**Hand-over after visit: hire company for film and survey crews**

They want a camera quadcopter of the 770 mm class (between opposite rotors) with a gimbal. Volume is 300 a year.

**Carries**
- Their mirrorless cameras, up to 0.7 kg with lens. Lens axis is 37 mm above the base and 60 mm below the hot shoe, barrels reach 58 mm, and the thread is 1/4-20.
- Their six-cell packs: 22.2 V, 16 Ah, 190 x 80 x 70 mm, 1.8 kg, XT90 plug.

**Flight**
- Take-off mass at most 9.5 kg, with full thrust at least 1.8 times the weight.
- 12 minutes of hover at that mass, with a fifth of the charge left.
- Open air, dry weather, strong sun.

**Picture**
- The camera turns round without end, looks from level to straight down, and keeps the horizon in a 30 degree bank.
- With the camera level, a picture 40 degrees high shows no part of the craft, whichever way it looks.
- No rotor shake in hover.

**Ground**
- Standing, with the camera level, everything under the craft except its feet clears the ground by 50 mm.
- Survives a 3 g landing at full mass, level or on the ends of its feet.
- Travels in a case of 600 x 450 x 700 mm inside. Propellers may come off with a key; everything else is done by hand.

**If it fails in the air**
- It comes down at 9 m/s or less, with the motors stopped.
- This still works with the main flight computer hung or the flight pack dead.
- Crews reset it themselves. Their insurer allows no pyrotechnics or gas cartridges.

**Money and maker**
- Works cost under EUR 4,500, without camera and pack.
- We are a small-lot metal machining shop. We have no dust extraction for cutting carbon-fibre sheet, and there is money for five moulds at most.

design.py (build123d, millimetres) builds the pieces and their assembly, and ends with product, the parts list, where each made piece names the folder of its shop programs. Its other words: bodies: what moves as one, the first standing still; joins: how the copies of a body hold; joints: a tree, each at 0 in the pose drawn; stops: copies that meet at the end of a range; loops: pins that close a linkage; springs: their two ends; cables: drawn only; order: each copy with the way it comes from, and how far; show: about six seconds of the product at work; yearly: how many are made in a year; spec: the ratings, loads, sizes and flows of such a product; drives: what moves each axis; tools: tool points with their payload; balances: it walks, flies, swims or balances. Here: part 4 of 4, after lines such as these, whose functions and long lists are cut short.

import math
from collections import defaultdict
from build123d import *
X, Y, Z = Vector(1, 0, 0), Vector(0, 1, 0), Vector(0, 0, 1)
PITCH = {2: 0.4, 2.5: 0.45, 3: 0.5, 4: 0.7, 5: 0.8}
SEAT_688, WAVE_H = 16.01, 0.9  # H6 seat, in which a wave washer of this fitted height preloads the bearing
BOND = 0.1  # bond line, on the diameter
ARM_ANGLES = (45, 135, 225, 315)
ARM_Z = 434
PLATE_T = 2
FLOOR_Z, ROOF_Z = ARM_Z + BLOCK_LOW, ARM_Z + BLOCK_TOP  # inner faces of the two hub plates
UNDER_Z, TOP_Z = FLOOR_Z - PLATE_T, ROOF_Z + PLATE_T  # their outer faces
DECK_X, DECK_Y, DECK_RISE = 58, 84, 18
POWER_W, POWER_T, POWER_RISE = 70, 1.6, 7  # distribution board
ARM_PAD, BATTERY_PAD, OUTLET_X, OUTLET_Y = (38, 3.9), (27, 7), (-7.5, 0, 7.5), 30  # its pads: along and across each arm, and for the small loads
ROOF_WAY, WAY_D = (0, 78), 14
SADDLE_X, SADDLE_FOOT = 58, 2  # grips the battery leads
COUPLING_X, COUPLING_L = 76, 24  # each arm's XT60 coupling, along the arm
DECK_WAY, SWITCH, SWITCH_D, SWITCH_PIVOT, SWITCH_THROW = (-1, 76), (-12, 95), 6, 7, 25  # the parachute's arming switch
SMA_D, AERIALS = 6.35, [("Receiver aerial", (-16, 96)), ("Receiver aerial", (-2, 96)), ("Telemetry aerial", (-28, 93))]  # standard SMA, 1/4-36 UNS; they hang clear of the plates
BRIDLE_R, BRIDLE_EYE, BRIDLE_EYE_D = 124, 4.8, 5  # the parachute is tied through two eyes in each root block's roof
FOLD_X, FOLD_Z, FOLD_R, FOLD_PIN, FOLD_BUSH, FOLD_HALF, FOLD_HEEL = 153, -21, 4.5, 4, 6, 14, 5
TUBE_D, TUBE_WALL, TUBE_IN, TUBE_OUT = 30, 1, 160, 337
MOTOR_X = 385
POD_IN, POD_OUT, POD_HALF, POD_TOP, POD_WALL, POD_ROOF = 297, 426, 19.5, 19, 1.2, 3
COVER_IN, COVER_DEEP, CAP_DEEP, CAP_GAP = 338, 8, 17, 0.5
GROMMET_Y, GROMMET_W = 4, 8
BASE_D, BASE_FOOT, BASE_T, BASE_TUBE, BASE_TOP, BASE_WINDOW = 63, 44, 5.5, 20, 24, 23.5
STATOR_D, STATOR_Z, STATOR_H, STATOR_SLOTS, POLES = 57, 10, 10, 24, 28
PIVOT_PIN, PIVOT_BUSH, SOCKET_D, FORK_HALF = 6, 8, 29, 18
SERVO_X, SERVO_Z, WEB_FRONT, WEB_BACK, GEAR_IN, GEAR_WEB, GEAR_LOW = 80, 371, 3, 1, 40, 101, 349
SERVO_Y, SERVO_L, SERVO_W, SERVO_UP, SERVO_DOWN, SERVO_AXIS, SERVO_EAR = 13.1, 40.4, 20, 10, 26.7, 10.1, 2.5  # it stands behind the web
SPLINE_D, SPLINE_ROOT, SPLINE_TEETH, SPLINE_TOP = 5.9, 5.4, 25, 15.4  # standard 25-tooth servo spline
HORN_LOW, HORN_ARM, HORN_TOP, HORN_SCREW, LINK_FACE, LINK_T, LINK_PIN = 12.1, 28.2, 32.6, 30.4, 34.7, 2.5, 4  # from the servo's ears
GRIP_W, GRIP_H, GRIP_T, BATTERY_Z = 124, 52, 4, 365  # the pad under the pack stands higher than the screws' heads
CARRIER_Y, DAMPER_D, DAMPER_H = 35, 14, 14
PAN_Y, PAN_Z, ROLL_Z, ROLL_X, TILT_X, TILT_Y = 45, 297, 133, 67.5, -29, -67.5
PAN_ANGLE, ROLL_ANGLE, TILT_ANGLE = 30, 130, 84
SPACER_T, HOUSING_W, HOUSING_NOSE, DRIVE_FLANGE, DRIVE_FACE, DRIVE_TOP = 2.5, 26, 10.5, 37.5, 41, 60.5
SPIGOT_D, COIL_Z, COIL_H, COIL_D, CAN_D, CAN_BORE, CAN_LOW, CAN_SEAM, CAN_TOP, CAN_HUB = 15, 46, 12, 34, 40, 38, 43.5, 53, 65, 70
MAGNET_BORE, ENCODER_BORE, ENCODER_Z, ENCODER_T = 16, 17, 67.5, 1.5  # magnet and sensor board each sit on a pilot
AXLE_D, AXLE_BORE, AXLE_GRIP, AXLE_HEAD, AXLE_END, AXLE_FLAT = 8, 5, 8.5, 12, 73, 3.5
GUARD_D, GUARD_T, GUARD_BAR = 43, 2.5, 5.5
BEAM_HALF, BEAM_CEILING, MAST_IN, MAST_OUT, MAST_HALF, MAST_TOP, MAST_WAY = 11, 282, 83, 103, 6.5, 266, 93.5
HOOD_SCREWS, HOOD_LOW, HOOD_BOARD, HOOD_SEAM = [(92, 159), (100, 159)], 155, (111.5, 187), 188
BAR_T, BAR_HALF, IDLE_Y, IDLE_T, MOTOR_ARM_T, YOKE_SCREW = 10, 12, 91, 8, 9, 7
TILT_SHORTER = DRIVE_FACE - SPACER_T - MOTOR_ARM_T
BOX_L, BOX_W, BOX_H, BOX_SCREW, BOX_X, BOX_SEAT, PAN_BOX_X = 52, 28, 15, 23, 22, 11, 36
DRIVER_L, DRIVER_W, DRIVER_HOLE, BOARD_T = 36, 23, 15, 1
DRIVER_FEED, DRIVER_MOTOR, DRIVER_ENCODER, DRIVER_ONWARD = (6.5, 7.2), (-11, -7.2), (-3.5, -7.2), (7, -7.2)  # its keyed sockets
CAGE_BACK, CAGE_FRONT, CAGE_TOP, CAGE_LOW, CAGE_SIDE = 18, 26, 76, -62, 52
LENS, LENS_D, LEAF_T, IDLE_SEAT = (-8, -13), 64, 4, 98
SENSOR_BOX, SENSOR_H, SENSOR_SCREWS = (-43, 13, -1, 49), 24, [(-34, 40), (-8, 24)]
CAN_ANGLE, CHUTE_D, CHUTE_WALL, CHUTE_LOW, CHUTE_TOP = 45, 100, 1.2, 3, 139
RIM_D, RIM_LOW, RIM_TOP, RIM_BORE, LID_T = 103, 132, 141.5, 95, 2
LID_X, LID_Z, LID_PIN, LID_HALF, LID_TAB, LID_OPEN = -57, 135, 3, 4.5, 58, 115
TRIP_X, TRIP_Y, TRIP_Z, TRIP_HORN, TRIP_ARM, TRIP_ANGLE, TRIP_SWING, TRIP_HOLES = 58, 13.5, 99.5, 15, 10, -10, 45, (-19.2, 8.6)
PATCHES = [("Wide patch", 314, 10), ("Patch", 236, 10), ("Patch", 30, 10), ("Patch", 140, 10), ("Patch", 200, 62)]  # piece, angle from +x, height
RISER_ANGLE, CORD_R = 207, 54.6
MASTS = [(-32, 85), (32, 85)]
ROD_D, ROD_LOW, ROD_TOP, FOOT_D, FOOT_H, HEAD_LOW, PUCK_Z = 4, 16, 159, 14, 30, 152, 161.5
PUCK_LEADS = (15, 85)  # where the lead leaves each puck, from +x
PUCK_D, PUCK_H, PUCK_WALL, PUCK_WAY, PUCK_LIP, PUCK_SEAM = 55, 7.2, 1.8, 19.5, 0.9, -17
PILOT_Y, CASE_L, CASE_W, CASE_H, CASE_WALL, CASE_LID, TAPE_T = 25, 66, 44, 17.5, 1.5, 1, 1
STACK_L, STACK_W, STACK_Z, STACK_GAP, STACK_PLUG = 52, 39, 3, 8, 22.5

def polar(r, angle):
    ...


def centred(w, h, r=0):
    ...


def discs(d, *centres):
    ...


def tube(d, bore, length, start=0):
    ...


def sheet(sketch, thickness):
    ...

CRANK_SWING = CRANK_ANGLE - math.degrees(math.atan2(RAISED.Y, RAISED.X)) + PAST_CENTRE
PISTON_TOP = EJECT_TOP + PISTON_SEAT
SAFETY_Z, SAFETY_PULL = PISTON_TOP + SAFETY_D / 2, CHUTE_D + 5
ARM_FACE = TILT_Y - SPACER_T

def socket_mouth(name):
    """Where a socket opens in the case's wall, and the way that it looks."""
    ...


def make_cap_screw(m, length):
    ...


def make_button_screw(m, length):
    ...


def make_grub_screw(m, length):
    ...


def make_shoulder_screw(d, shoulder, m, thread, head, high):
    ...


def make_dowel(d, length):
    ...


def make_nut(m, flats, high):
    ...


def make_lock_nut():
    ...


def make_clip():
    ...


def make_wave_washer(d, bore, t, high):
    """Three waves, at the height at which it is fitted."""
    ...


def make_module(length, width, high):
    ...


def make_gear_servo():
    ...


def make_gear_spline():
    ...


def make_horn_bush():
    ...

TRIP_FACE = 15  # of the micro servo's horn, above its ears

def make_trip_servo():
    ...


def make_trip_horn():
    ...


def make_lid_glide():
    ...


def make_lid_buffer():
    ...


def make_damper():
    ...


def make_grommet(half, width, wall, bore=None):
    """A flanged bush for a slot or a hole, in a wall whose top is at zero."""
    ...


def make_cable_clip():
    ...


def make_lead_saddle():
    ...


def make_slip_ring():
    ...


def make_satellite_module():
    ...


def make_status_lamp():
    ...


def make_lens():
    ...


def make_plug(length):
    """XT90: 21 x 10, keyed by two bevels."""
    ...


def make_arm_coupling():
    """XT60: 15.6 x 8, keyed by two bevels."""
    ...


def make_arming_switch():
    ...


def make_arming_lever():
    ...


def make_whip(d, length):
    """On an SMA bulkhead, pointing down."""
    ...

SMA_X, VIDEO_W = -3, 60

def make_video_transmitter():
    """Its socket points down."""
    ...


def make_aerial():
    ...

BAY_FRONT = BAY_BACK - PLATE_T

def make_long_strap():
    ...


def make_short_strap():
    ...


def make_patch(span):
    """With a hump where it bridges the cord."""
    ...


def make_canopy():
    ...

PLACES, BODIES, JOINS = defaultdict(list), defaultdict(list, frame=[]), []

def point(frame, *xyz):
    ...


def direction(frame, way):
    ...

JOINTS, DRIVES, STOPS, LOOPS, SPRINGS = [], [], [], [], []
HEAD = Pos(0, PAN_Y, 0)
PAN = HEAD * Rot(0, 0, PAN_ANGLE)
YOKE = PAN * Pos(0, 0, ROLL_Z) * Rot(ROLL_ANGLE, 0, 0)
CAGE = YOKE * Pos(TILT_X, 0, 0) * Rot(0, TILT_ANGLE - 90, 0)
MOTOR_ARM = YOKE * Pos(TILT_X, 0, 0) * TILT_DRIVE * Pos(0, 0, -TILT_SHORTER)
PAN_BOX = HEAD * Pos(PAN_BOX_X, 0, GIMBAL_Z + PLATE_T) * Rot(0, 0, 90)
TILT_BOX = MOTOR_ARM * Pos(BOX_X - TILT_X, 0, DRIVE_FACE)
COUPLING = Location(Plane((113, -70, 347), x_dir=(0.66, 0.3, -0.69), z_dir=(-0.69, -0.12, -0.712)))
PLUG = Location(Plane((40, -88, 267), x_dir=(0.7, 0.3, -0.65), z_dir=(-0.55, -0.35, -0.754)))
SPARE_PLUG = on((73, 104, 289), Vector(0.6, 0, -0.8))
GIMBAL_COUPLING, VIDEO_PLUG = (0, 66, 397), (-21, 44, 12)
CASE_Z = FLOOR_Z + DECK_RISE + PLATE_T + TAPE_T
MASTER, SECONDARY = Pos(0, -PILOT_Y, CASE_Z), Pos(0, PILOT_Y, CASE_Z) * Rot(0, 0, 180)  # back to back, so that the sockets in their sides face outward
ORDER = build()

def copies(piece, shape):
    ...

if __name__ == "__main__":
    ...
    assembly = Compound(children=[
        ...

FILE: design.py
        *copies("Drive wave washer", make_wave_washer(15.6, 12.8, 0.2, WAVE_H)),  # Drive wave washer
        *copies("Horn bush", make_horn_bush()),  # Horn bush
        *copies("Servo grommet", make_grommet(0, 4.4, SERVO_EAR, 3.1)),  # Servo grommet
        *copies("Lid glide", make_lid_glide()),  # Lid glide
        *copies("Lid buffer", make_lid_buffer()),  # Lid buffer
        *copies("Drive spacer", tube(9.8, 8.05, SPACER_T)),  # Drive spacer
        *copies("Shaft clip", make_clip()),  # Shaft clip
        *copies("Fold bush", tube(FOLD_BUSH, FOLD_PIN + 0.03, 6)),  # Fold bush
        *copies("Pivot bush", tube(PIVOT_BUSH, PIVOT_PIN + 0.03, 8)),  # Pivot bush
        *copies("Speed controller", make_module(58, 26, 10)),  # Speed controller
        *copies("Gear servo", make_gear_servo()),  # Gear servo
        *copies("Gear servo spline", make_gear_spline()),  # Gear servo spline
        *copies("Trip servo", make_trip_servo()),  # Trip servo
        *copies("Trip servo horn", make_trip_horn()),  # Trip servo horn
        *copies("Link screw", make_shoulder_screw(LINK_PIN - 0.02, LINK_T + 0.2, 3, 5, 7, 2.5)),  # Link screw
        *copies("Trip screw", make_shoulder_screw(2.5, 1.2, 2, 2.5, 4, 1.4)),  # Trip screw
        *copies("Idle screw", make_shoulder_screw(6, 10, 5, 9.5, 10, 4.5)),  # Idle screw
        *copies("Drive nut", make_nut(AXLE_D, 11, 2.5)),  # Drive nut
        *copies("Lock nut", make_lock_nut()),  # Lock nut
        *copies("Short standoff", make_nut(3, 5.5, POWER_RISE)),  # Short standoff
        *copies("Deck standoff", make_nut(3, 6, DECK_RISE)),  # Deck standoff
        *copies("Hub standoff", make_nut(3, 5.5, ROOF_Z - FLOOR_Z)),  # Hub standoff
        *copies("Cable clip", make_cable_clip()),  # Cable clip
        *copies("Motor grommet", make_grommet(GROMMET_Y, GROMMET_W, POD_WALL)),  # Motor grommet
        *copies("Tilt grommet", make_grommet(0, 6, 2)),  # Tilt grommet
        *copies("Plate grommet", make_grommet(0, WAY_D, PLATE_T)),  # Plate grommet
        *copies("Lead saddle", make_lead_saddle()),  # Lead saddle
        *copies("Sensor spacer", tube(5, 2.7, SENSOR_H - 2)),  # Sensor spacer
        *copies("Pan grommet", make_grommet(0, AXLE_HEAD + 1, 4.5, 5)),  # Pan grommet
        *copies("Damper", make_damper()),  # Damper
        *copies("Slip ring", make_slip_ring()),  # Slip ring
        *copies("Slip ring rotor", sheet(discs(AXLE_BORE - BOND), 12)),  # Slip ring rotor
        *copies("Encoder magnet", tube(24, MAGNET_BORE, ENCODER_T)),  # Encoder magnet
        *copies("Encoder board", tube(30, ENCODER_BORE, ENCODER_T)),  # Encoder board
        *copies("Inertial sensor", make_module(18, 14, 3)),  # Inertial sensor
        *copies("Shutter plug", make_module(6, 7, 21)),  # Shutter plug
        *copies("Video converter", make_module(24, 16, 5)),  # Video converter
        *copies("Video plug", make_module(6, 10, 16)),  # Video plug
        *copies("Arm coupling", make_arm_coupling()),  # Arm coupling
        *copies("Gimbal coupling", make_module(16, 8, 14)),  # Gimbal coupling
        *copies("Arming switch", make_arming_switch()),  # Arming switch
        *copies("Arming lever", make_arming_lever()),  # Arming lever
        *copies("Switch nut", make_nut(SWITCH_D, 8, 2)),  # Switch nut
        *copies("Receiver aerial", make_whip(4, 55)),  # Receiver aerial
        *copies("Telemetry aerial", make_whip(8, 55)),  # Telemetry aerial
        *copies("Aerial nut", make_nut(SMA_D, 8, 1.6)),  # Aerial nut
        *copies("Stacking connector", sheet(centred(3.4, 13), STACK_GAP)),  # Stacking connector
        *copies("Mounting tape", sheet(centred(CASE_L - 6, CASE_W - 6, 2), TAPE_T)),  # Mounting tape
        *copies("Power module", make_module(36, 22, 10)),  # Power module
        *copies("Radio receiver", make_module(44, 24, 13)),  # Radio receiver
        *copies("Gear controller", make_module(36, 24, 12)),  # Gear controller
        *copies("Telemetry radio", make_module(56, 28, 11)),  # Telemetry radio
        *copies("Backup cell", make_module(40, 24, 11)),  # Backup cell

        *copies("Video transmitter", make_video_transmitter()),  # Video transmitter
        *copies("Aerial", make_aerial()),  # Aerial
        *copies("Status lamp", make_status_lamp()),  # Status lamp
        *copies("Status lens", make_lens()),  # Status lens
        *copies("Service socket", tube(11, 5, 12)),  # Service socket
        *copies("Spare plug", make_module(8, 5, 14)),  # Spare plug
        *copies("Lead plug", make_module(16, 10, 5)),  # Lead plug
        *copies("Battery pad", sheet(centred(GRIP_W, GRIP_H, 4), GRIP_T)),  # Battery pad
        *copies("Short strap", make_short_strap()),  # Short strap
        *copies("Long strap", make_long_strap()),  # Long strap
        *copies("Lead coupling", make_plug(29)),  # Lead coupling
        *copies("Battery plug", make_plug(20)),  # Battery plug
        *copies("Canopy", make_canopy()),  # Canopy
        *copies("Wide patch", make_patch(46)),  # Wide patch
        *copies("Patch", make_patch(26)),  # Patch
        *copies("Mast sleeve", tube(6.5, ROD_D, 91)),  # Mast sleeve
        *copies("Satellite receiver", make_satellite_module()),  # Satellite receiver
        *copies("Button screw M2.5x4", make_button_screw(2.5, 4)),  # Button screw M2.5x4
        *copies("Button screw M3x10", make_button_screw(3, 10)),  # Button screw M3x10
        *copies("Button screw M3x14", make_button_screw(3, 14)),  # Button screw M3x14
        *copies("Button screw M3x5", make_button_screw(3, 5)),  # Button screw M3x5
        *copies("Button screw M3x8", make_button_screw(3, 8)),  # Button screw M3x8
        *copies("Grub screw M2.5x3", make_grub_screw(2.5, 3)),  # Grub screw M2.5x3
        *copies("Grub screw M3x6", make_grub_screw(3, 6)),  # Grub screw M3x6
        *copies("Pin 2.5x18", make_dowel(2.5, 18)),  # Pin 2.5x18
        *copies("Pin 2.5x8", make_dowel(2.5, 8)),  # Pin 2.5x8
        *copies("Pin 3x18", make_dowel(3, 18)),  # Pin 3x18
        *copies("Pin 4x16", make_dowel(4, 16)),  # Pin 4x16
        *copies("Pin 4x40", make_dowel(4, 40)),  # Pin 4x40
        *copies("Pin 6x36", make_dowel(6, 36)),  # Pin 6x36
        *copies("Screw M2.5x10", make_cap_screw(2.5, 10)),  # Screw M2.5x10
        *copies("Screw M2.5x16", make_cap_screw(2.5, 16)),  # Screw M2.5x16
        *copies("Screw M2.5x6", make_cap_screw(2.5, 6)),  # Screw M2.5x6
        *copies("Screw M2.5x30", make_cap_screw(2.5, 30)),  # Screw M2.5x30
        *copies("Screw M2.5x8", make_cap_screw(2.5, 8)),  # Screw M2.5x8
        *copies("Screw M2x4", make_cap_screw(2, 4)),  # Screw M2x4
        *copies("Screw M2x5", make_cap_screw(2, 5)),  # Screw M2x5
        *copies("Screw M2x6", make_cap_screw(2, 6)),  # Screw M2x6
        *copies("Screw M3x12", make_cap_screw(3, 12)),  # Screw M3x12
        *copies("Screw M3x20", make_cap_screw(3, 20)),  # Screw M3x20
        *copies("Screw M3x6", make_cap_screw(3, 6)),  # Screw M3x6
        *copies("Screw M3x8", make_cap_screw(3, 8)),  # Screw M3x8
        *copies("Screw M4x8", make_cap_screw(4, 8)),  # Screw M4x8
    ])

ALLOY, STRONG_ALLOY, CARBON = "aluminium 6061-T6", "aluminium 7075-T6", "phenolic laminate"
BLACK, BRIGHT, GREY, WEAVE, STEEL = "#1e1d20 anodised aluminium", "aluminium", "#9a918a anodised aluminium", "#29292c plastic", "stainless steel"
ROTOR_MOTOR = "frameless brushless outrunner motor 5710, 330 KV, 24 V, 780 W"
GIMBAL_MOTOR = "frameless brushless gimbal motor 3412, 24 V, 0.2 N m"
GEAR_SERVO = "digital retract servo 40 x 20, 7.4 V, steel gears, 270 deg, 3.2 N m"
TRIP_SERVO = "digital release servo 23 x 12, 7.4 V, steel gears, 0.36 N m"
SLIP_RING = "capsule slip ring 12.5, 12 ways, 2 A"
TOGGLE = "miniature toggle switch with short lever, M6 bush, on-off, 3 A 28 V"
LAMP = "status lamp module, RGB LED, 5 V"
CARBON_TUBE = "roll-wrapped carbon-fibre tube {}, 3K twill, lacquered, 70 GPa or more lengthwise, sold cut to length"


def made(folder, material, finish, *threads):
    return {"folder": folder, "material": material, "finish": finish, **({"threads": list(threads)} if threads else {})}


def unit(name, material, finish, grams, *threads):
    return {"bought": name, "material": material, "finish": finish, "grams": grams, **({"threads": list(threads)} if threads else {})}


def thread(male, d, start, end, x=0):
    return {"male": male, "d": d, "pitch": {**PITCH, AXLE_D: 0.75, SWITCH_D: 0.75, SMA_D: 0.706}[d], "from": [x, 0, start], "to": [x, 0, end]}


PIECES = {
    "Lower plate": made("lower_plate", STRONG_ALLOY, BLACK),
    "Top plate": made("top_plate", ALLOY, BLACK),
    "Deck": made("deck", CARBON, WEAVE),
    "Arm tube": unit(CARBON_TUBE.format("30 x 28 x 177"), "carbon-fibre epoxy", WEAVE, 25),
    "Strut": unit(CARBON_TUBE.format("25 x 23 x 343.5"), "carbon-fibre epoxy", WEAVE, 40),
    "Skid": unit(CARBON_TUBE.format("18 x 16 x 360"), "carbon-fibre epoxy", WEAVE, 30),
    "Rail": unit(CARBON_TUBE.format("10 x 8 x 184"), "carbon-fibre epoxy", WEAVE, 8),
    "Battery plate": made("battery_plate", CARBON, WEAVE),
    "Carrier plate": made("carrier_plate", CARBON, WEAVE),
    "Gimbal plate": made("gimbal_plate", CARBON, WEAVE),
    "Gear tie": made("gear_tie", CARBON, WEAVE),
    "Canister": made("canister", CARBON, WEAVE),
    "Piston": made("piston", CARBON, WEAVE),
    "Root block": made("root_block", ALLOY, BLACK),
    "Gear link": made("gear_link", ALLOY, BLACK),
    "Motor pod": made("motor_pod", ALLOY, BLACK),
    "Pod cover": made("pod_cover", ALLOY, BLACK),
    "Pod cap": made("pod_cap", ALLOY, BLACK),
    "Motor bell": made("motor_bell", ALLOY, BLACK),
    "Gear bracket": made("gear_bracket", ALLOY, BLACK),
    "Leg bracket": made("leg_bracket", ALLOY, BLACK),
    "Skid tee": made("skid_tee", ALLOY, BLACK),
    "Bay post": made("bay_post", ALLOY, BLACK),
    "Rail cap": made("rail_cap", ALLOY, BLACK),
    "Drive housing": made("drive_housing", ALLOY, BLACK),
    "Motor guard": made("motor_guard", ALLOY, BLACK),
    "Pan arm": made("pan_arm", ALLOY, BLACK),
    "Gimbal post": made("gimbal_post", ALLOY, BLACK),
    "Post hood": made("post_hood", ALLOY, BLACK),
    "Driver box": made("driver_box", ALLOY, BLACK),
    "Yoke bar": made("yoke_bar", ALLOY, BLACK),
    "Yoke hub": made("yoke_hub", ALLOY, BLACK),
    "Idle arm": made("idle_arm", ALLOY, BLACK),
    "Motor arm": made("motor_arm", ALLOY, BLACK),
    "Cage": made("cage", ALLOY, BLACK),
    "Idle bracket": made("idle_bracket", ALLOY, BLACK),
    "Tilt bracket": made("tilt_bracket", ALLOY, BLACK),
    "Camera base": made("camera_base", ALLOY, BLACK),
    "Shoe bracket": made("shoe_bracket", ALLOY, BLACK),
    "Sensor housing": made("sensor_housing", ALLOY, BLACK),
    "Mast foot": made("mast_foot", ALLOY, BLACK),
    "Mast head": made("mast_head", ALLOY, BLACK),
    "Controller case": made("controller_case", ALLOY, BLACK),
    "Controller lid": made("controller_lid", ALLOY, BLACK),
    "Root sleeve": made("root_sleeve", ALLOY, BRIGHT),
    "Arm latch": made("arm_latch", ALLOY, BRIGHT),
    "Propeller clamp": made("propeller_clamp", ALLOY, BRIGHT),
    "Motor base": made("motor_base", ALLOY, BRIGHT),
    "Rotor can": made("rotor_can", ALLOY, BRIGHT),
    "Lid": made("lid", ALLOY, BRIGHT),
    "Base ring": made("base_ring", ALLOY, GREY),
    "Top ring": made("top_ring", ALLOY, GREY),
    "Trip bracket": made("trip_bracket", ALLOY, GREY),
    "Lid crank": made("lid_crank", ALLOY, GREY),
    "Lid knuckle": made("lid_knuckle", ALLOY, GREY),
    "Gear horn": made("gear_horn", ALLOY, "#a02030 anodised aluminium"),
    "Motor shaft": made("motor_shaft", "stainless steel 303", STEEL),
    "Drive shaft": made("drive_shaft", "stainless steel 303", STEEL, thread(True, AXLE_D, AXLE_END, CAN_HUB - 1)),
    "Tilt shaft": made("tilt_shaft", "stainless steel 303", STEEL, thread(True, AXLE_D, AXLE_END - TILT_SHORTER, CAN_HUB - 1 - TILT_SHORTER)),
    "Drive sleeve": made("drive_sleeve", ALLOY, BRIGHT),
    "Tilt sleeve": made("tilt_sleeve", ALLOY, BRIGHT),
    "Safety pin": made("safety_pin", "stainless steel 304", STEEL),
    "Mast rod": made("mast_rod", ALLOY, BRIGHT),
    "Latch spring": made("latch_spring", "stainless steel 304", STEEL),
    "Trip link": made("trip_link", "nickel silver", "nickel silver"),
    "Ejector spring": made("ejector_spring", "spring steel", "zinc flake steel"),
    "Left propeller": made("left_propeller", "PA6-GF30, UV-stabilised", "#47474b plastic"),
    "Right propeller": made("right_propeller", "PA6-GF30, UV-stabilised", "#47474b plastic"),
    "Skid sleeve": made("skid_sleeve", "foam", "#2a2a2c foam"),
    "Cushion": made("cushion", "foam", "#2a2a2c foam"),
    "Puck base": made("puck_base", "ASA", "black plastic"),
    "Puck top": made("puck_top", "ASA", "black plastic"),
    "Ballast": made("ballast", "brass C260", "brass"),
    "Processor board": made("processor_board", "FR4", "green"),
    "Socket board": made("socket_board", "FR4", "green"),
    "Sensor board": made("sensor_board", "FR4", "green"),
    "Power board": made("power_board", "FR4", "green"),
    "Driver board": made("driver_board", "FR4", "green"),
    "Rotor stator": unit(ROTOR_MOTOR, "copper and silicon steel", "copper", 138),
    "Rotor magnet ring": unit(ROTOR_MOTOR, "steel and neodymium", "nickel", 54),
    "Gimbal stator": unit(GIMBAL_MOTOR, "copper and silicon steel", "copper", 48),
    "Gimbal magnet ring": unit(GIMBAL_MOTOR, "steel and neodymium", "nickel", 19),
    "Bearing 686 outer": {"bought": "BEARING 686"},
    "Bearing 686 inner": {"bought": "BEARING 686"},
    "Bearing 688 outer": {"bought": "BEARING 688"},
    "Bearing 688 inner": {"bought": "BEARING 688"},
    "Bearing MR128 outer": unit("ball bearing MR128ZZ, 8 x 12 x 3.5", "bearing steel", STEEL, 0.7),
    "Bearing MR128 inner": unit("ball bearing MR128ZZ, 8 x 12 x 3.5", "bearing steel", STEEL, 0.5),
    "Shim": unit("shim ring 6 x 8 x 1.5", "steel", STEEL, 0.3),
    "Rotor wave washer": {**unit("wave spring washer 8.1 x 6.1 x 0.12, 1.1 high free, 15 N", "spring steel", STEEL, 0.02), "flexible": True},
    "Drive wave washer": {**unit("wave spring washer 15.6 x 12.8 x 0.2, 1.9 high free, 20 N", "spring steel", STEEL, 0.1), "flexible": True},
    "Horn bush": unit("flanged plain bush 10 x 12 x 15, self-lubricating plastic", "PA6-GF30", "dark grey plastic", 1),
    "Servo grommet": unit("servo grommet with brass eyelet", "rubber", "black rubber", 0.1),
    "Lid glide": unit("push-in glide button 4 x 0.7", "acetal (POM)", "white plastic", 0.03),
    "Lid buffer": unit("self-adhesive rubber buffer 8 x 3", "rubber", "black rubber", 0.2),
    "Drive spacer": unit("spacer ring 8 x 9.8 x 2.5", "steel", STEEL, 0.5),
    "Shaft clip": {"bought": "DIN6799 5"},
    "Fold bush": unit("sintered bronze bush 4 x 6 x 6", "sintered bronze", "bronze", 0.7),
    "Pivot bush": unit("sintered bronze bush 6 x 8 x 8", "sintered bronze", "bronze", 1.2),
    "Speed controller": unit("brushless speed controller 6S, 60 A, on a thermal pad", "circuit board in sleeve", "black plastic", 42),
    "Gear servo": unit(GEAR_SERVO, "pa6, glass-filled", "black plastic", 63.8),
    "Gear servo spline": unit(GEAR_SERVO, "steel", STEEL, 1.2, thread(False, 3, SPLINE_TOP, SPLINE_TOP - 6)),
    "Trip servo": unit(TRIP_SERVO, "pa6, glass-filled", "black plastic", 18.5),
    "Trip servo horn": unit(TRIP_SERVO, "pom", "white plastic", 1.1, thread(False, 2, TRIP_FACE, TRIP_FACE - 2.5, TRIP_ARM)),
    "Link screw": unit("shoulder screw 4 x 2.7, M3", "stainless steel", STEEL, 1.2, thread(True, 3, 0, -5)),
    "Trip screw": unit("shoulder screw 2.5 x 1.2, M2", "stainless steel", STEEL, 0.2, thread(True, 2, 0, -2.5)),
    "Idle screw": unit("shoulder screw 6 x 10, M5, ISO 7379", "stainless steel", STEEL, 6, thread(True, 5, 0, -9.5)),
    "Drive nut": unit("panel nut M8 x 0.75", "brass", "nickel", 1.2, thread(False, 8, 0, 2.5)),
    "Lock nut": {"bought": "ISO10511 M3"},
    "Short standoff": unit("hexagon standoff M3 x 7, female-female, brass", "brass", "brass", 1, thread(False, 3, 0, POWER_RISE)),
    "Deck standoff": unit("hexagon standoff M3 x 18, female-female, nylon", "PA6", "white plastic", 0.5, thread(False, 3, 0, DECK_RISE)),
    "Hub standoff": unit("hexagon standoff M3 x 44, female-female, aluminium", "aluminium", BLACK, 2.4, thread(False, 3, 0, ROOF_Z - FLOOR_Z)),
    "Cable clip": unit("self-adhesive cable clamp for two leads", "PA6", "black plastic", 0.7),
    "Motor grommet": unit("oval grommet 16 x 8", "rubber", "black rubber", 0.2),
    "Tilt grommet": unit("grommet 6 x 3.5", "rubber", "black rubber", 0.1),
    "Plate grommet": unit("grommet 14 x 11.5", "rubber", "black rubber", 0.3),
    "Lead saddle": unit("cable saddle for two 6 mm leads, screwed on", "PA6", "black plastic", 3),
    "Sensor spacer": unit("spacer tube 5 x 2.7 x 22, aluminium", "aluminium", BRIGHT, 0.8),
    "Pan grommet": unit("grommet 13 x 5", "rubber", "black rubber", 0.7),
    "Damper": unit("vibration damper 14 x 14, two M3 inserts", "silicone", "black rubber", 2.5, thread(False, 3, 0, 5), thread(False, 3, DAMPER_H, DAMPER_H - 5)),
    "Slip ring": unit(SLIP_RING, "PC", "black plastic", 7),
    "Slip ring rotor": unit(SLIP_RING, "PC", "black plastic", 1),
    "Encoder magnet": unit("encoder ring magnet 24 x 16 x 1.5", "bonded neodymium", "nickel", 2.3),
    "Encoder board": unit("off-axis magnetic encoder module, 14 bit, 3.3 V", "FR4", "green", 1.5),
    "Inertial sensor": unit("six-axis inertial sensor module, 3.3 V", "FR4", "green", 1.5),
    "Shutter plug": unit("camera shutter plug, moulded on its lead", "PVC", "black plastic", 2),
    "Video converter": unit("HDMI to composite video converter module, 7 to 28 V, 1 W", "FR4", "green", 6),
    "Video plug": unit("micro HDMI plug, moulded on its lead", "PVC", "black plastic", 2),
    "Arm coupling": unit("XT60 plug and socket, mated, 60 A", "PA6", "black plastic", 7),
    "Gimbal coupling": unit("latching plug and socket, mated, 8 pole, 3 A", "PA6", "black plastic", 2.5),
    "Arming switch": unit(TOGGLE, "steel and phenolic", "nickel", 3.5, thread(True, SWITCH_D, 9, 0)),
    "Arming lever": unit(TOGGLE, "brass", "nickel", 0.5),
    "Switch nut": unit("panel nut M6 x 0.75", "brass", "nickel", 0.4, thread(False, SWITCH_D, 0, 2)),
    "Receiver aerial": unit("whip aerial 2.4 GHz on an SMA bulkhead", "TPE", "black plastic", 4, thread(True, SMA_D, 5, 0)),
    "Telemetry aerial": unit("stub aerial 900 MHz on an SMA bulkhead", "TPE", "black plastic", 8, thread(True, SMA_D, 5, 0)),
    "Aerial nut": unit("SMA bulkhead nut", "brass", "brass", 0.3, thread(False, SMA_D, 0, 1.6)),
    "Stacking connector": unit("board stacking connector 2 x 10, 1.27 pitch, 8 high", "PA6-GF30", "black plastic", 0.7),
    "Mounting tape": unit("double-sided foam tape 60 x 38 x 1", "foam", "grey foam", 0.6),
    "Power module": unit("power module 6S to 5 V 3 A, with voltage sense", "circuit board in sleeve", "black plastic", 20),
    "Radio receiver": unit("radio receiver 2.4 GHz, S-BUS, 5 V", "ABS", "black plastic", 13),
    "Gear controller": unit("retract controller with 7.4 V 8 A regulator and overload cut-out", "circuit board in sleeve", "black plastic", 25),
    "Telemetry radio": unit("telemetry radio 900 MHz, 5 V", "aluminium", BLACK, 30),
    "Backup cell": unit("lithium-polymer pack 2S 300 mAh with protection board, thermistor, 0.3 A charger and 5 V regulator", "pouch cells", "blue plastic", 20),
    "Video transmitter": unit("video transmitter 5.8 GHz, composite input, 6S, 5 W", "aluminium", BLACK, 70, thread(True, SMA_D, 0, -5.5, SMA_X)),
    "Aerial": unit("hinged whip aerial, SMA", "TPE", "black plastic", 8, thread(False, SMA_D, 0, -6.5)),
    "Status lamp": unit(LAMP, "ABS", "black plastic", 5),
    "Status lens": unit(LAMP, "PC", "white plastic", 0.4),
    "Service socket": unit("round service socket, 4 pole", "PA6", "white plastic", 2),
    "Spare plug": unit("two-pole plug, moulded on its lead", "PA6", "white plastic", 0.6),
    "Lead plug": unit("servo lead coupling, 3 pole", "PA6", "black plastic", 1.5),
    "Battery pad": unit("self-adhesive grip pad 124 x 52 x 4, firm sponge rubber", "rubber", "black rubber", 10),
    "Short strap": {**unit("hook-and-loop battery strap 26 x 400 with buckle", "fabric", "#1c1c1e fabric", 10), "flexible": True},
    "Long strap": {**unit("hook-and-loop battery strap 26 x 400 with buckle, let out", "fabric", "#1c1c1e fabric", 10), "flexible": True},
    "Lead coupling": unit("XT90 plug and socket, mated, 90 A, 180 A for a burst", "PA6", "#f2b632 plastic", 15),
    "Battery plug": unit("XT90 plug, 90 A, 180 A for a burst", "PA6", "#f2b632 plastic", 7),
    "Canopy": unit("parachute canopy 3 m2 with lines, packed", "fabric", "#d03020 fabric", 170),
    "Wide patch": unit("self-adhesive hook-and-loop patch 40 x 20", "fabric", "#303034 fabric", 1.2),
    "Patch": unit("self-adhesive hook-and-loop patch 23 x 20", "fabric", "#303034 fabric", 0.7),
    "Mast sleeve": unit("rubber sleeve 4 x 6.5", "rubber", "black rubber", 2),
    "Satellite receiver": unit("satellite receiver with patch aerial and compass, 5 V", "FR4 and ceramic", "green", 16),
    "Button screw M2.5x4": {"bought": "ISO7380 M2.5x4", "finish": STEEL},
    "Button screw M3x10": {"bought": "ISO7380 M3x10", "finish": STEEL},
    "Button screw M3x14": {"bought": "ISO7380 M3x14", "finish": STEEL},
    "Button screw M3x5": {"bought": "ISO7380 M3x5 with thread lock", "finish": STEEL},
    "Button screw M3x8": {"bought": "ISO7380 M3x8", "finish": STEEL},
    "Grub screw M2.5x3": {"bought": "ISO4026 M2.5x3", "finish": STEEL},
    "Grub screw M3x6": {"bought": "ISO4026 M3x6", "finish": STEEL},
    "Pin 2.5x18": {"bought": "ISO2338 2.5x18", "finish": STEEL},
    "Pin 2.5x8": {"bought": "ISO2338 2.5x8", "finish": STEEL},
    "Pin 3x18": {"bought": "ISO2338 3x18", "finish": STEEL},
    "Pin 4x16": {"bought": "ISO2338 4x16", "finish": STEEL},
    "Pin 4x40": {"bought": "ISO2338 4x40", "finish": STEEL},
    "Pin 6x36": {"bought": "ISO2338 6x36", "finish": STEEL},
    "Screw M2.5x10": {"bought": "ISO4762 M2.5x10", "finish": STEEL},
    "Screw M2.5x16": {"bought": "ISO4762 M2.5x16", "finish": STEEL},
    "Screw M2.5x6": {"bought": "ISO4762 M2.5x6", "finish": STEEL},
    "Screw M2.5x30": {"bought": "ISO4762 M2.5x30", "finish": STEEL},
    "Screw M2.5x8": {"bought": "ISO4762 M2.5x8", "finish": STEEL},
    "Screw M2x4": {"bought": "ISO4762 M2x4", "finish": STEEL},
    "Screw M2x5": {"bought": "ISO4762 M2x5", "finish": STEEL},
    "Screw M2x6": {"bought": "ISO4762 M2x6", "finish": STEEL},
    "Screw M3x12": {"bought": "ISO4762 M3x12", "finish": STEEL},
    "Screw M3x20": {"bought": "ISO4762 M3x20", "finish": STEEL},
    "Screw M3x6": {"bought": "ISO4762 M3x6 with thread lock", "finish": STEEL},
    "Screw M3x8": {"bought": "ISO4762 M3x8 with thread lock", "finish": STEEL},
    "Screw M4x8": {"bought": "ISO4762 M4x8 with thread lock", "finish": STEEL},
}

# ---------------------------------------------------------------- cables

CABLES = []
HUB = Location()
RED, DARK, ORANGE = "#d8342c rubber", "black rubber", "#f07a28 rubber"


def run(body, frame, *points):
    """Points on a body; a fourth value is the cable's direction there."""
    return [(body, Vector(point(frame, *p[:3])), Vector(direction(frame, Vector(p[3]).normalized())) if len(p) > 3 else None) for p in points]


def fixed(*points):
    return run("frame", HUB, *points)


def cable(d, finishes, points):
    """One cable, or with several finishes a flat lead of as many cores. Where no direction is given, it follows the circle through a point and its neighbours."""
    finishes, across = [finishes] if isinstance(finishes, str) else finishes, Vector(0.1, 0.2, 1)
    cores = [{"d": d, "finish": finish, "through": []} for finish in finishes]
    for k, (body, at, way) in enumerate(points):
        before, after = at - points[max(k - 1, 0)][1], points[min(k + 1, len(points) - 1)][1] - at
        way = way or (before * (after.length ** 2 or 1) + after * (before.length ** 2 or 1)).normalized()
        across = (across - way * across.dot(way)).normalized()
        for j, core in enumerate(cores):
            core["through"].append([body, [round(v, 2) for v in at + across * d * (j - (len(cores) - 1) / 2)], [round(v, 3) for v in way]])
    CABLES.extend(cores)


SERVO_LEAD = (ORANGE, RED, "#5a3a28 rubber")
PAD_Z = FLOOR_Z + POWER_RISE + POWER_T  # top of the power board
SOCKET_Z = CASE_Z + CASE_H - 2.8


def socket(controller, name, way):
    """The last or first 10 mm of a lead at one of a controller's sockets; way is 1 where it leaves."""
    mouth, out = socket_mouth(name)
    return run("frame", controller, *[(*(mouth + out * s + Z * (SOCKET_Z - CASE_Z)), out * way) for s in (-1, 9)][::way])


# Battery leads, 8 AWG, and the sense lead in its braid
cable(6, RED, fixed(*[(x, -BATTERY_PAD[1], PAD_Z + 3, X) for x in (BATTERY_PAD[0], SADDLE_X + 4)], (94, -25, 435), (117, -37, 437), (130, -46, 419), (131, -52, 396), (125, -61, 371)) + run("frame", COUPLING, (-5.5, 0, 0, Z)))
cable(6, DARK, fixed(*[(x, BATTERY_PAD[1], PAD_Z + 3, X) for x in (BATTERY_PAD[0], SADDLE_X + 4)], (110, -18, 421), (134, -36, 406), (141, -50, 381), (133, -61, 359)) + run("frame", COUPLING, (5.5, 0, 0, Z)))
for finish, side in ((RED, -5.5), (DARK, 5.5)):
    cable(6.5, finish, run("frame", COUPLING, (side, 0, 26, Z), (side * 0.5 + 3, -side * 0.5, 66)) + run("frame", PLUG, (side * 0.8, 0, 0, Z)))
cable(4, "#3a2226 fabric", fixed((76, -76, 308), (58, -69.5, 302, -X), (29, -69.5, 302, -X), (5, -82, 320), (-23, -86, 340), (-49, -91, 358), (-56, -102, 381), (-50, -113, 402), (-46, -107, 421), (-40, -92, 423), (-34, -81, 416)))

# Arms: 14 AWG pair with its coupling, throttle lead, and the motor's three phases; in the tube the leads lie in waves, which give the 25 mm that the fold draws out
WAVES = [(TUBE_IN + 12 + 30 * k, 8.5 * (-1) ** (k + 1)) for k in range(6)]
for n, angle in enumerate(ARM_ANGLES, 1):
    frame, arm, (sx, sy) = Rot(0, 0, angle) * Pos(0, 0, ARM_Z), f"arm {n}", map(round, polar(math.sqrt(2), angle))
    top, low = POD_WALL - COVER_DEEP + 10, PAD_Z - ARM_Z + 1.7
    for finish, side in ((RED, -1), (DARK, 1)):
        y = side * ARM_PAD[1]
        cable(3.4, finish, run("frame", frame, (ARM_PAD[0], y, low, X), (COUPLING_X, y, low, X)))
        cable(3.4, finish, run("frame", frame, (COUPLING_X + COUPLING_L, y, low, X), (117, y, -4), (134, y, 7)) + run(arm, frame, *[(x, y, z, X) for x, z in WAVES], (358, y, top + 1.7, X)))
    across = [(sx * 58, 2, SOCKET_Z), (sx * 62, 45, SOCKET_Z)] if sy > 0 else [(sx * 55, -47, SOCKET_Z)]
    cable(2, DARK, socket(MASTER, arm, 1) + fixed(*across) + run("frame", frame, (100, 0, 8), (130, 0, 10)) + run(arm, frame, *[(x, 0, z, X) for x, z in WAVES], (358, 0, top + 1, X)))
    for finish, y in ((RED, -3.3), (DARK, 0), (ORANGE, 3.3)):
        way = MOTOR_X - BASE_WINDOW
        cable(3.2, finish, run(arm, frame, (408, y, top + 1.6, -X), (way + 11, y, top + 1.6, -X), (way, y, top + 12.6, Z), (way, y, POD_TOP + STATOR_Z - 3, Z)))

# Controllers, radios and lamp
for side, controller in ((-1, MASTER), (1, SECONDARY)):
    cable(1.8, (RED, DARK), fixed((OUTLET_X[side + 1], -OUTLET_Y, PAD_Z + 1.8, -Y), (side * 9, -59, 415, -Y)))
    cable(3, DARK, fixed((side * 28, -59, 412, Y), (side * 29, -46, 411.5), (side * 39, -31, 412), (side * 46, side * 14, 423), (side * 50, side * 22, 438)) + socket(controller, "supply", -1))
    for core in (-5.4, -1.8, 1.8, 5.4):  # flexible lead of the sensor board: clock, data, 3.3 V and ground
        cable(0.3, "#b07830 plastic", run("frame", controller * Pos(0, core, STACK_Z + BOARD_T), (8, 0, 4.8, X), (11, 0, 7, X), (14, 0, 7, X), (16.5, 0, 4, -Z), (16.5, 0, 0, -Z)))
cable(3, DARK, socket(MASTER, "bus", 1) + fixed((-53, -11, 440, Y), (-42, 0, 438, X), (42, 0, 438, X), (53, 11, 440, Y)) + socket(SECONDARY, "bus", -1))  # crossed: data, throttle cut, and the receiver's signal and supply
cable(2, DARK, fixed((*DECK_WAY, 422, Z), (*DECK_WAY, 429, Z), (3, 70, 441)) + socket(SECONDARY, "receiver", -1))
for _, (x, y) in AERIALS[:2]:
    cable(1.2, DARK, fixed((x, 86, 418, Y), (x, y, UNDER_Z + 5, -Z)))
cable(1.2, DARK, fixed((-28, -62, 434, -X), (-43, -52, 434), (-44, -26, 428), (-44, 0, 424.5, Y), (-45, 62, 424.5, Y), (-40, 84, 424.5), (*AERIALS[2][1], 417, -Z), (*AERIALS[2][1], UNDER_Z + 5, -Z)))
cable(1.2, SERVO_LEAD, fixed((2, 74, 415, X), (6, 74, 415, X)))
cable(1.8, (RED, DARK), fixed((OUTLET_X[2], OUTLET_Y, PAD_Z + 1.8, Y), (12, 45, 420), (14, 62, 417, Y)))
cable(3.5, DARK, socket(MASTER, "lamp", 1) + fixed((6, -80, 443), (19, -93, 441), (29, -95, 440, X), (39.5, -95, 429.5, -Z), (29, -95, 419, -X), (1, -97, 419, -X)))
cable(3, DARK, fixed((22, -80, 436, (1, -1, 0.2)), (36, -88, 440), (47, -91, 433), (48, -96, 422), (44, -97, 414)))
cable(3, DARK, socket(MASTER, "telemetry", 1) + fixed((23, -68, 445, X), (34, -67, 447), (43, -62, 438), (36, -57, 433), (28, -57, 433, -X)))
cable(1.5, (DARK, "white rubber", RED), fixed((-32.5, -97, 414.5, -X), (-42, -98, 413), (-46, -91, 412.5), (-40, -81, 413)))
cable(1.2, (RED, DARK), fixed((-12, -93, 416, Y), (-12, -81, 416, Y)))
cable(3, DARK, fixed((0, -OUTLET_Y, PAD_Z + 1.5, (0.3, -1, 0.2)), (12, -42, 420), (23, -44, 409, -Z), (18, -51, 386, -Z)))

# Retract servos, and the parachute's servo on its own cell
for angle, start in ((0, [(42, 68, 413, X), (62, 44, 412), (68, 5, 413), (67, -18, 414)]), (180, [(-22, -62, 413, Y), (-4, -53, 413), (18, -47, 412), (30, -33, 411.5), (46, -25, 413), (60, -27, 414)])):
    cable(1.2, SERVO_LEAD, run("frame", Rot(0, 0, angle), *start, (66, -31, 407, -Z), (80, -34, 398), (108, -37, 400), (116, -35, 394), (107, -33, 389), (72, -35, 386), (66, -36, 372), (52, -28, 374), (53, -14, 391),
                                (56, -1, 393.5, Y), (50, 16, 392), (39, 29, 383), (SERVO_X + SERVO_AXIS - SERVO_L, SERVO_Y + 23, SERVO_Z, X)))
cable(1.3, (RED, DARK), fixed((42, 64, 413, X), (74, 42, 413), (106, 36, 413), (119, 40, 385), (134, 45, 346), (128, 50, 328), (104, 84, 342), (70, 106, 345), (49, 106, 325), (58, 104, 304))
      + run("frame", SPARE_PLUG, (0, 0, 0, Z)))  # a spare 7.4 V outlet, left open
CANISTER = Pos(0, 0, TOP_Z) * Rot(0, 0, CAN_ANGLE)
cable(1.2, SERVO_LEAD, run("frame", CANISTER, (TRIP_X, TRIP_Y + 12, TRIP_Z - 6.1, -Z), (49, 28, 50, -Z), (50, 38, 16)) + fixed((0, 74, TOP_Z - 1, -Z), (-8, 68, 444), (-18, 64, 440.6)))
cable(3, DARK, fixed((-6, 67, 435, X), (8, 66, 440)) + socket(SECONDARY, "parachute", -1))  # charge, backup supply, cell voltage and release
for finish, x in ((RED, -4.7), (ORANGE, 0)):
    cable(1.3, finish, run("frame", Pos(*SWITCH, ROOF_Z), (x, 0, -13.9, -Z), (x - 2, -6, -19, -Y), (x - 4, -20, -19, -Y)))

# Satellite receivers and compasses: the right one for the master, the left one for the secondary controller
for (x, y), side, angle in zip(MASTS, (-1, 1), PUCK_LEADS):
    px, py = polar(PUCK_WAY, angle)
    down = [(px + 4, py, 146), (19, 2, 90), (20, -2, 30)] if side < 0 else [(0, 12, 146), (-2, 4.5, 126, -Z), (-2, 4.5, 66, -Z), (-5, 11, 32), (-22, 6, 14)]
    cable(3, DARK, run("frame", Pos(x, y, TOP_Z), (px, py, PUCK_Z + 3, -Z), *down)
          + fixed((side * 3, 80, TOP_Z, -Z), (side * 14, 77, 444.5), (side * 40, 60, 447), (side * 53, 36, 448), *[(54, -8, 448)] * (side > 0)) + socket(MASTER if side > 0 else SECONDARY, "satellite", -1))

# Gimbal: supply and commands through one coupling to the pan driver and the slip ring, then through the hollow shafts; the leads of roll and tilt are flat
RING_TOP, PAN_DRIVE = PAN_Z + CAN_HUB + GUARD_T + 17, HEAD * Pos(0, 0, PAN_Z)
AIR = (DRIVE_FACE + CAN_LOW) / 2  # the gap under a rotor's rim
BOXED = Pos(0, 0, BOX_SEAT) * Rot(180, 0, 0)
HOODED = PAN * Location(Plane((HOOD_BOARD[0], 0, HOOD_BOARD[1]), x_dir=Z, z_dir=-X))
feed, phases, encoder, onward = ((*p, BOARD_T + 4.3) for p in (DRIVER_FEED, DRIVER_MOTOR, DRIVER_ENCODER, DRIVER_ONWARD))
coupled = lambda x, along: run("frame", Pos(GIMBAL_COUPLING), (x, along, 0, Y))
cable(3, DARK, fixed((0, OUTLET_Y, PAD_Z + 1.5, Y), (0, 35, PAD_Z + 1.5, Y), (0, PAN_Y - 1, 408, -Z)) + coupled(0, 0))
cable(3, DARK, socket(MASTER, "gimbal", 1) + fixed((51, -21, 440), (47, -4, 432), (46, 14, 423), (38, 32, 412), (28, 45, 413), (13, 48, 417), (2, PAN_Y + 2.5, 406, -Z)) + coupled(4, 0))
cable(1.2, (RED, DARK), fixed((OUTLET_X[0], OUTLET_Y, PAD_Z + 1.8, Y), (-3.5, PAN_Y, 408, -Z)) + coupled(-4, 0))
cable(2.5, DARK, coupled(-1, 14) + fixed((9, 89, 397, X), (19, 80, 398, -Y), (11, 55, 400), (1, PAN_Y, RING_TOP + 3, -Z), (1, PAN_Y, RING_TOP, -Z)))
cable(2, DARK, coupled(4, 14) + fixed((16, 90, 390), (28, 88, 366), (30, 82, 344)) + run("frame", PAN_BOX, (BOX_L / 2 + 1, 6, 2.5, -X), (19, 5.5, 2.5), (12, -1, 2.5)) + run("frame", PAN_BOX * BOXED, feed))
cable(1.5, DARK, fixed((-3, PAN_Y - 1, RING_TOP, Z), (-5, 36, 396), (-6, -10, 399), (-10, -42, 397), (-10, -51, 386, -Z)))  # video, from the slip ring to the transmitter
cable(1.6, RED, run("frame", PAN_BOX * BOXED, phases) + run("frame", PAN_BOX, (-19, 7, 2.5, -X), (-BOX_L / 2, 7, 2.5, -X)) + run("frame", PAN_DRIVE, (14, -37, AIR), (0, -26, AIR, Y), (0, -9, AIR, Y)))
cable(1, DARK, run("frame", PAN_BOX * BOXED, encoder) + run("frame", PAN_BOX, (19, 9, 3, X), (BOX_L / 2, 9, 3, X)) + run("frame", PAN_DRIVE, (14, 34, 50), (0, 24, CAN_HUB - 1, -Y), (0, 15, CAN_HUB - 1, -Y)))
cable(2.5, DARK, run("pan", PAN, (0, 0, PAN_Z + CAN_HUB - 1.5, -Z), (0, 0, 285, -Z), (9, 0, 276, X), (50, 0, 266), (MAST_WAY - 8, 0, 261, X), (MAST_WAY, 0, 253, -Z), (MAST_WAY, 0, 226, -Z), (102, 0, 207))
      + run("pan", HOODED, feed))
board, back = HOOD_BOARD[0] - BOARD_T - 0.8, ROLL_X + AXLE_END
cable(1.6, RED, run("pan", HOODED, phases) + run("pan", PAN, (board, -7, 160, -Z), (board, -7, ROLL_Z + 6, -Z)))
cable(1, DARK, run("pan", HOODED, encoder) + run("pan", PAN, (board - 2, 2, 168), (119, 9, ROLL_Z + 19.5, X), (132, 9, ROLL_Z + 19.5, X), (ROLL_X + CAN_HUB - 2, 7, ROLL_Z + 13, -Z)))
cable(1, DARK, run("pan", HOODED, onward) + run("pan", PAN, (board - 1, 9, 166), (113, 11, 153.5), (119, 19, 153.5), (127, 23, 142), (back - 2, 23, ROLL_Z, X), (back + 2, 17, ROLL_Z, -Y), (back + 2.5, 3.5, ROLL_Z, -Y), (back - 1, 0, ROLL_Z, -X))
      + run("yoke hub", YOKE, (ROLL_X - BAR_T - 0.5, 0, 0, -X), (ROLL_X - BAR_T - 4.5, -5, 0, -Y), (ROLL_X - BAR_T - 2, -17, 0, -Y))
      + run("yoke", YOKE, (ROLL_X - BAR_T - 7, -37, 0, -Y), (ROLL_X - BAR_T - 3, -58, 0), (42, ARM_FACE + 7, 0, -X), (BOX_X + 10, ARM_FACE, 0, -Y),
            (BOX_X + 10, ARM_FACE - 6, 0, -Y)) + run("yoke", TILT_BOX * BOXED, feed))
cable(1.6, RED, run("yoke", TILT_BOX * BOXED, phases) + run("yoke", TILT_BOX, (-19, 5.5, 1.6, -X), (-BOX_L / 2, 5.5, 1.6, -X)) + run("yoke", MOTOR_ARM, (8, 4, AIR, -X)))
cable(1, DARK, run("yoke", TILT_BOX * BOXED, encoder) + run("yoke", TILT_BOX, (-19, 7.5, 3.5, -X), (-BOX_L / 2, 7.5, 3.5, -X)) + run("yoke", MOTOR_ARM, (22.5, 6, 52, Z), (22, 3, 63, Z), (15, 2, CAN_HUB - 1, -X)))

cable(1, DARK, run("yoke", TILT_BOX * BOXED, onward) + run("yoke", TILT_BOX, (-19, 9.2, 3.5, -X), (-BOX_L / 2, 9.2, 3.5, -X))
      + run("yoke", MOTOR_ARM, (22.5, 9, 52, Z), (23, 5, 70, Z), (17, 3, AXLE_END + 3, -X), (4, 0, AXLE_END + 3, -X), (0, 0, AXLE_END - 1, -Z))
      + run("cage", CAGE, (0, TILT_Y + 10, 0, Y), (-3, -52, 6), (-24, -48, CAGE_BACK - 2), (-41, -25, CAGE_BACK - 1), (-40, 10, CAGE_BACK - 1), (-27, 32, CAGE_BACK - 3), (-21, 34, 24, Z), (-21, 33, CAGE_FRONT + SENSOR_H - 5, Z)))
cable(1.8, DARK, run("cage", CAGE, (-20, 37, CAGE_FRONT + SENSOR_H - 5, -Z), (-20, 41, 20, -Z), (-34, 50, 10), (-52, 46, 9), (-57, 25, 8), (-56, -5, 4), (-58, -43, 0, (-0.15, -1, 0))))
cable(1, DARK, run("cage", CAGE, (-16, 36, CAGE_FRONT + SENSOR_H - 5, -Z), (-16, 42.8, CAGE_FRONT + 14, Y)))  # the converter's share of the cage's lead
cable(1.5, DARK, run("cage", CAGE, (-22, 44.5, CAGE_FRONT + 2, -Z), (-24, 43, CAGE_BACK, -Z), (-27, 44, 14), (*VIDEO_PLUG, X)))


# Parachute riser, and a bridle to each arm root
def on_canister(r, angle, z, *way):
    return (*polar(r, angle), TOP_Z + z, *way)


BRIDLE = "#2c2c2e fabric"
RISER_END = on_canister(59, RISER_ANGLE, 39)
cable(3, BRIDLE, fixed(on_canister(43, RISER_ANGLE, RIM_TOP - 1, Z), on_canister(50, RISER_ANGLE - 4, 149), on_canister(57, RISER_ANGLE - 8, 140, -Z), on_canister(54, 200, 110), on_canister(CORD_R, 200, 83, -Z),
                       on_canister(CORD_R, 200, 61, -Z), RISER_END))
LEGS = [fixed(RISER_END, *[on_canister(*p) for p in over], on_canister(CORD_R, patch, low + 20, -Z), on_canister(CORD_R, patch, low + 1, -Z), on_canister(CORD_R + 9.5, patch, 1.6, (*polar(1, patch), 0)),
              on_canister(88, (patch + angle) / 2, 2), on_canister(BRIDLE_R - 16, angle, 4, (*polar(1, angle), 0)))
        for angle, (_, patch, low), over in zip((315, 225, 45, 135), PATCHES, ([(53.5, 228, 45), (52.5, 262, 49), (52.5, 288, 47)], [(56, 222, 42)], [(53.5, 170, 46), (52.5, 130, 49), (52.5, 90, 49), (52.5, 55, 47)], [(53.5, 170, 46)]))]
LENGTHS = [sum((b[1] - a[1]).length for a, b in zip(leg, leg[1:])) for leg in LEGS]
for k, (leg, length) in enumerate(zip(LEGS, LENGTHS)):  # all four legs are as long as the longest; what a leg has to spare hangs in a hank
    spare = max(LENGTHS) - length
    turns = math.ceil(spare / 75)
    coil = [polar(spare / turns / math.tau, 90 * j) for j in range(1, 4 * turns + 1)]
    cable(3, BRIDLE, leg[:1] + fixed(*[on_canister(55 + k + 0.7 * j, RISER_ANGLE - 3 * k + side, RISER_END[2] - TOP_Z + up - coil[-1][0]) for j, (up, side) in enumerate(coil)]) + leg[1:])
for angle in ARM_ANGLES:  # a bowline through the two eyes of each root block
    root, knot = Rot(0, 0, angle) * Pos(BRIDLE_R, 0, ROOF_Z), (-9, 0, 6, X)
    cable(7, BRIDLE, run("frame", root, (-16, 0, 6, X), knot))
    cable(3, BRIDLE, run("frame", root, knot, (0, -BRIDLE_EYE, 0, -Z), (0, -BRIDLE_EYE, -2, -Z), (0, 0, -6, Y), (0, BRIDLE_EYE, -2, Z), (0, BRIDLE_EYE, 0, Z), (*knot[:3], -X)))

product = {
    "name": "Camera quadcopter with gimbal and parachute",
    "yearly": 300,
    "pieces": PIECES,
    "bodies": dict(BODIES),
    # Under modules and cable clips, "glue" is double-sided tape, under the backup cell hook-and-loop tape, and at grommets their own snap rim
    "joins": JOINS,
    "joints": JOINTS,
    "stops": STOPS,
    "loops": LOOPS,
    "springs": SPRINGS,
    "drives": DRIVES,
    # Supply: a six-cell pack, 22.2 V, 50 A in hover and 140 A peak, through the XT90 plug and 8 AWG leads to the power board; pulling that plug is the stop on the ground.
    #   The braided lead senses the pack for the master's power module; each module gives its controller the pack's voltage, for the low-battery warning and landing.
    # 22.2 V: four speed controllers (60 A each, 35 A peak drawn, 14 AWG through an XT60 coupling), each with three phases to its motor and a throttle lead from the master controller;
    #   video transmitter 0.3 A; gimbal 2 A through its coupling, to the pan driver and through the slip ring to the roll and tilt drivers and the video converter.
    # 7.4 V, 8 A from the gear controller: both retract servos, with their own potentiometers, and the spare plug. The camera runs on its own battery.
    # 5 V, 3 A from each power module: one flight controller with its satellite receiver and mast compass; the master also has the telemetry radio and status lamp.
    #   The radio receiver is plugged into the secondary controller; over the bus lead both read it, and either feeds it.
    # Stop in the air: the throttles leave the master through a gate that the secondary controller shuts by a wire of the bus lead, whatever the master's processor does:
    #   on the radio's kill switch, when the master falls silent, and before it fires the parachute.
    # 7.4 V from the backup cell, through the arming switch: the parachute's servo, and a 5 V regulator that keeps the secondary controller and the receiver alive without the pack.
    #   That controller charges the cell at 0.3 A while the pack is in, and reads its voltage. With the switch off nothing draws on the cell, and the release is dead.
    # 3.3 V on each driver board: its processor and encoder; the tilt driver also reads the cage's inertial sensor and closes the shutter plug's contact.
    #   The camera's video goes from the video plug to the converter, and on one core through both drivers' sockets and the slip ring to the transmitter. There are no brakes or fans.
    # Each small load has a 3 A fuse on the power board; the pack's own lead has none, as on any multirotor. A sheathed lead of several cores is drawn as one cable
    "cables": CABLES,
    "order": ORDER,
    "balances": True,
    "tools": [{"on": "Cage-1", "at": point(CAGE, 0, LENS[1] + 8, -6), "payload_kg": 0.7},  # the camera's centre of mass, 8 from its lens toward the grip; the roll trim is set once it is fitted
              {"on": "Battery plate-1", "at": [0, BAY_FRONT - GRIP_T - 35, BATTERY_Z], "payload_kg": 1.8}],
    "show": [
        {"move": {"safety pin": SAFETY_PULL, "arming switch": SWITCH_THROW}, "seconds": 0.5},
        {"move": {f"rotor {n}": 720 for n in range(1, 5)}, "seconds": 1, "steady": True},
        {"move": {**{f"rotor {n}": 2160 for n in range(1, 5)}, "right crank": CRANK_SWING, "left crank": CRANK_SWING, "roll": -ROLL_ANGLE, "tilt": TILT_ANGLE}, "seconds": 2, "steady": True},
        {"move": {**{f"rotor {n}": 3600 for n in range(1, 5)}, "pan": 360, "tilt": TILT_ANGLE + 45}, "seconds": 2, "steady": True},
        {"move": {**{f"rotor {n}": 4680 for n in range(1, 5)}, "right crank": 0, "left crank": 0, "tilt": TILT_ANGLE}, "seconds": 1.5, "steady": True},
        {"move": {"trip servo": TRIP_SWING}, "seconds": 0.3},
        {"move": {"lid": LID_OPEN}, "seconds": 0.4},
        {"move": {"ejector": CHUTE_TOP - PISTON_TOP}, "seconds": 0.5},
    ],
    # Load: one rotor's peak thrust at 6,000 rpm; in hover at the greatest flying mass of 9.5 kg it is 23 N
    "spec": {"grams": 5290, "volts": 22.2, "loads": [{"on": "Motor base-1", "newtons": 48, "way": [0, 0, 1]}]},
}
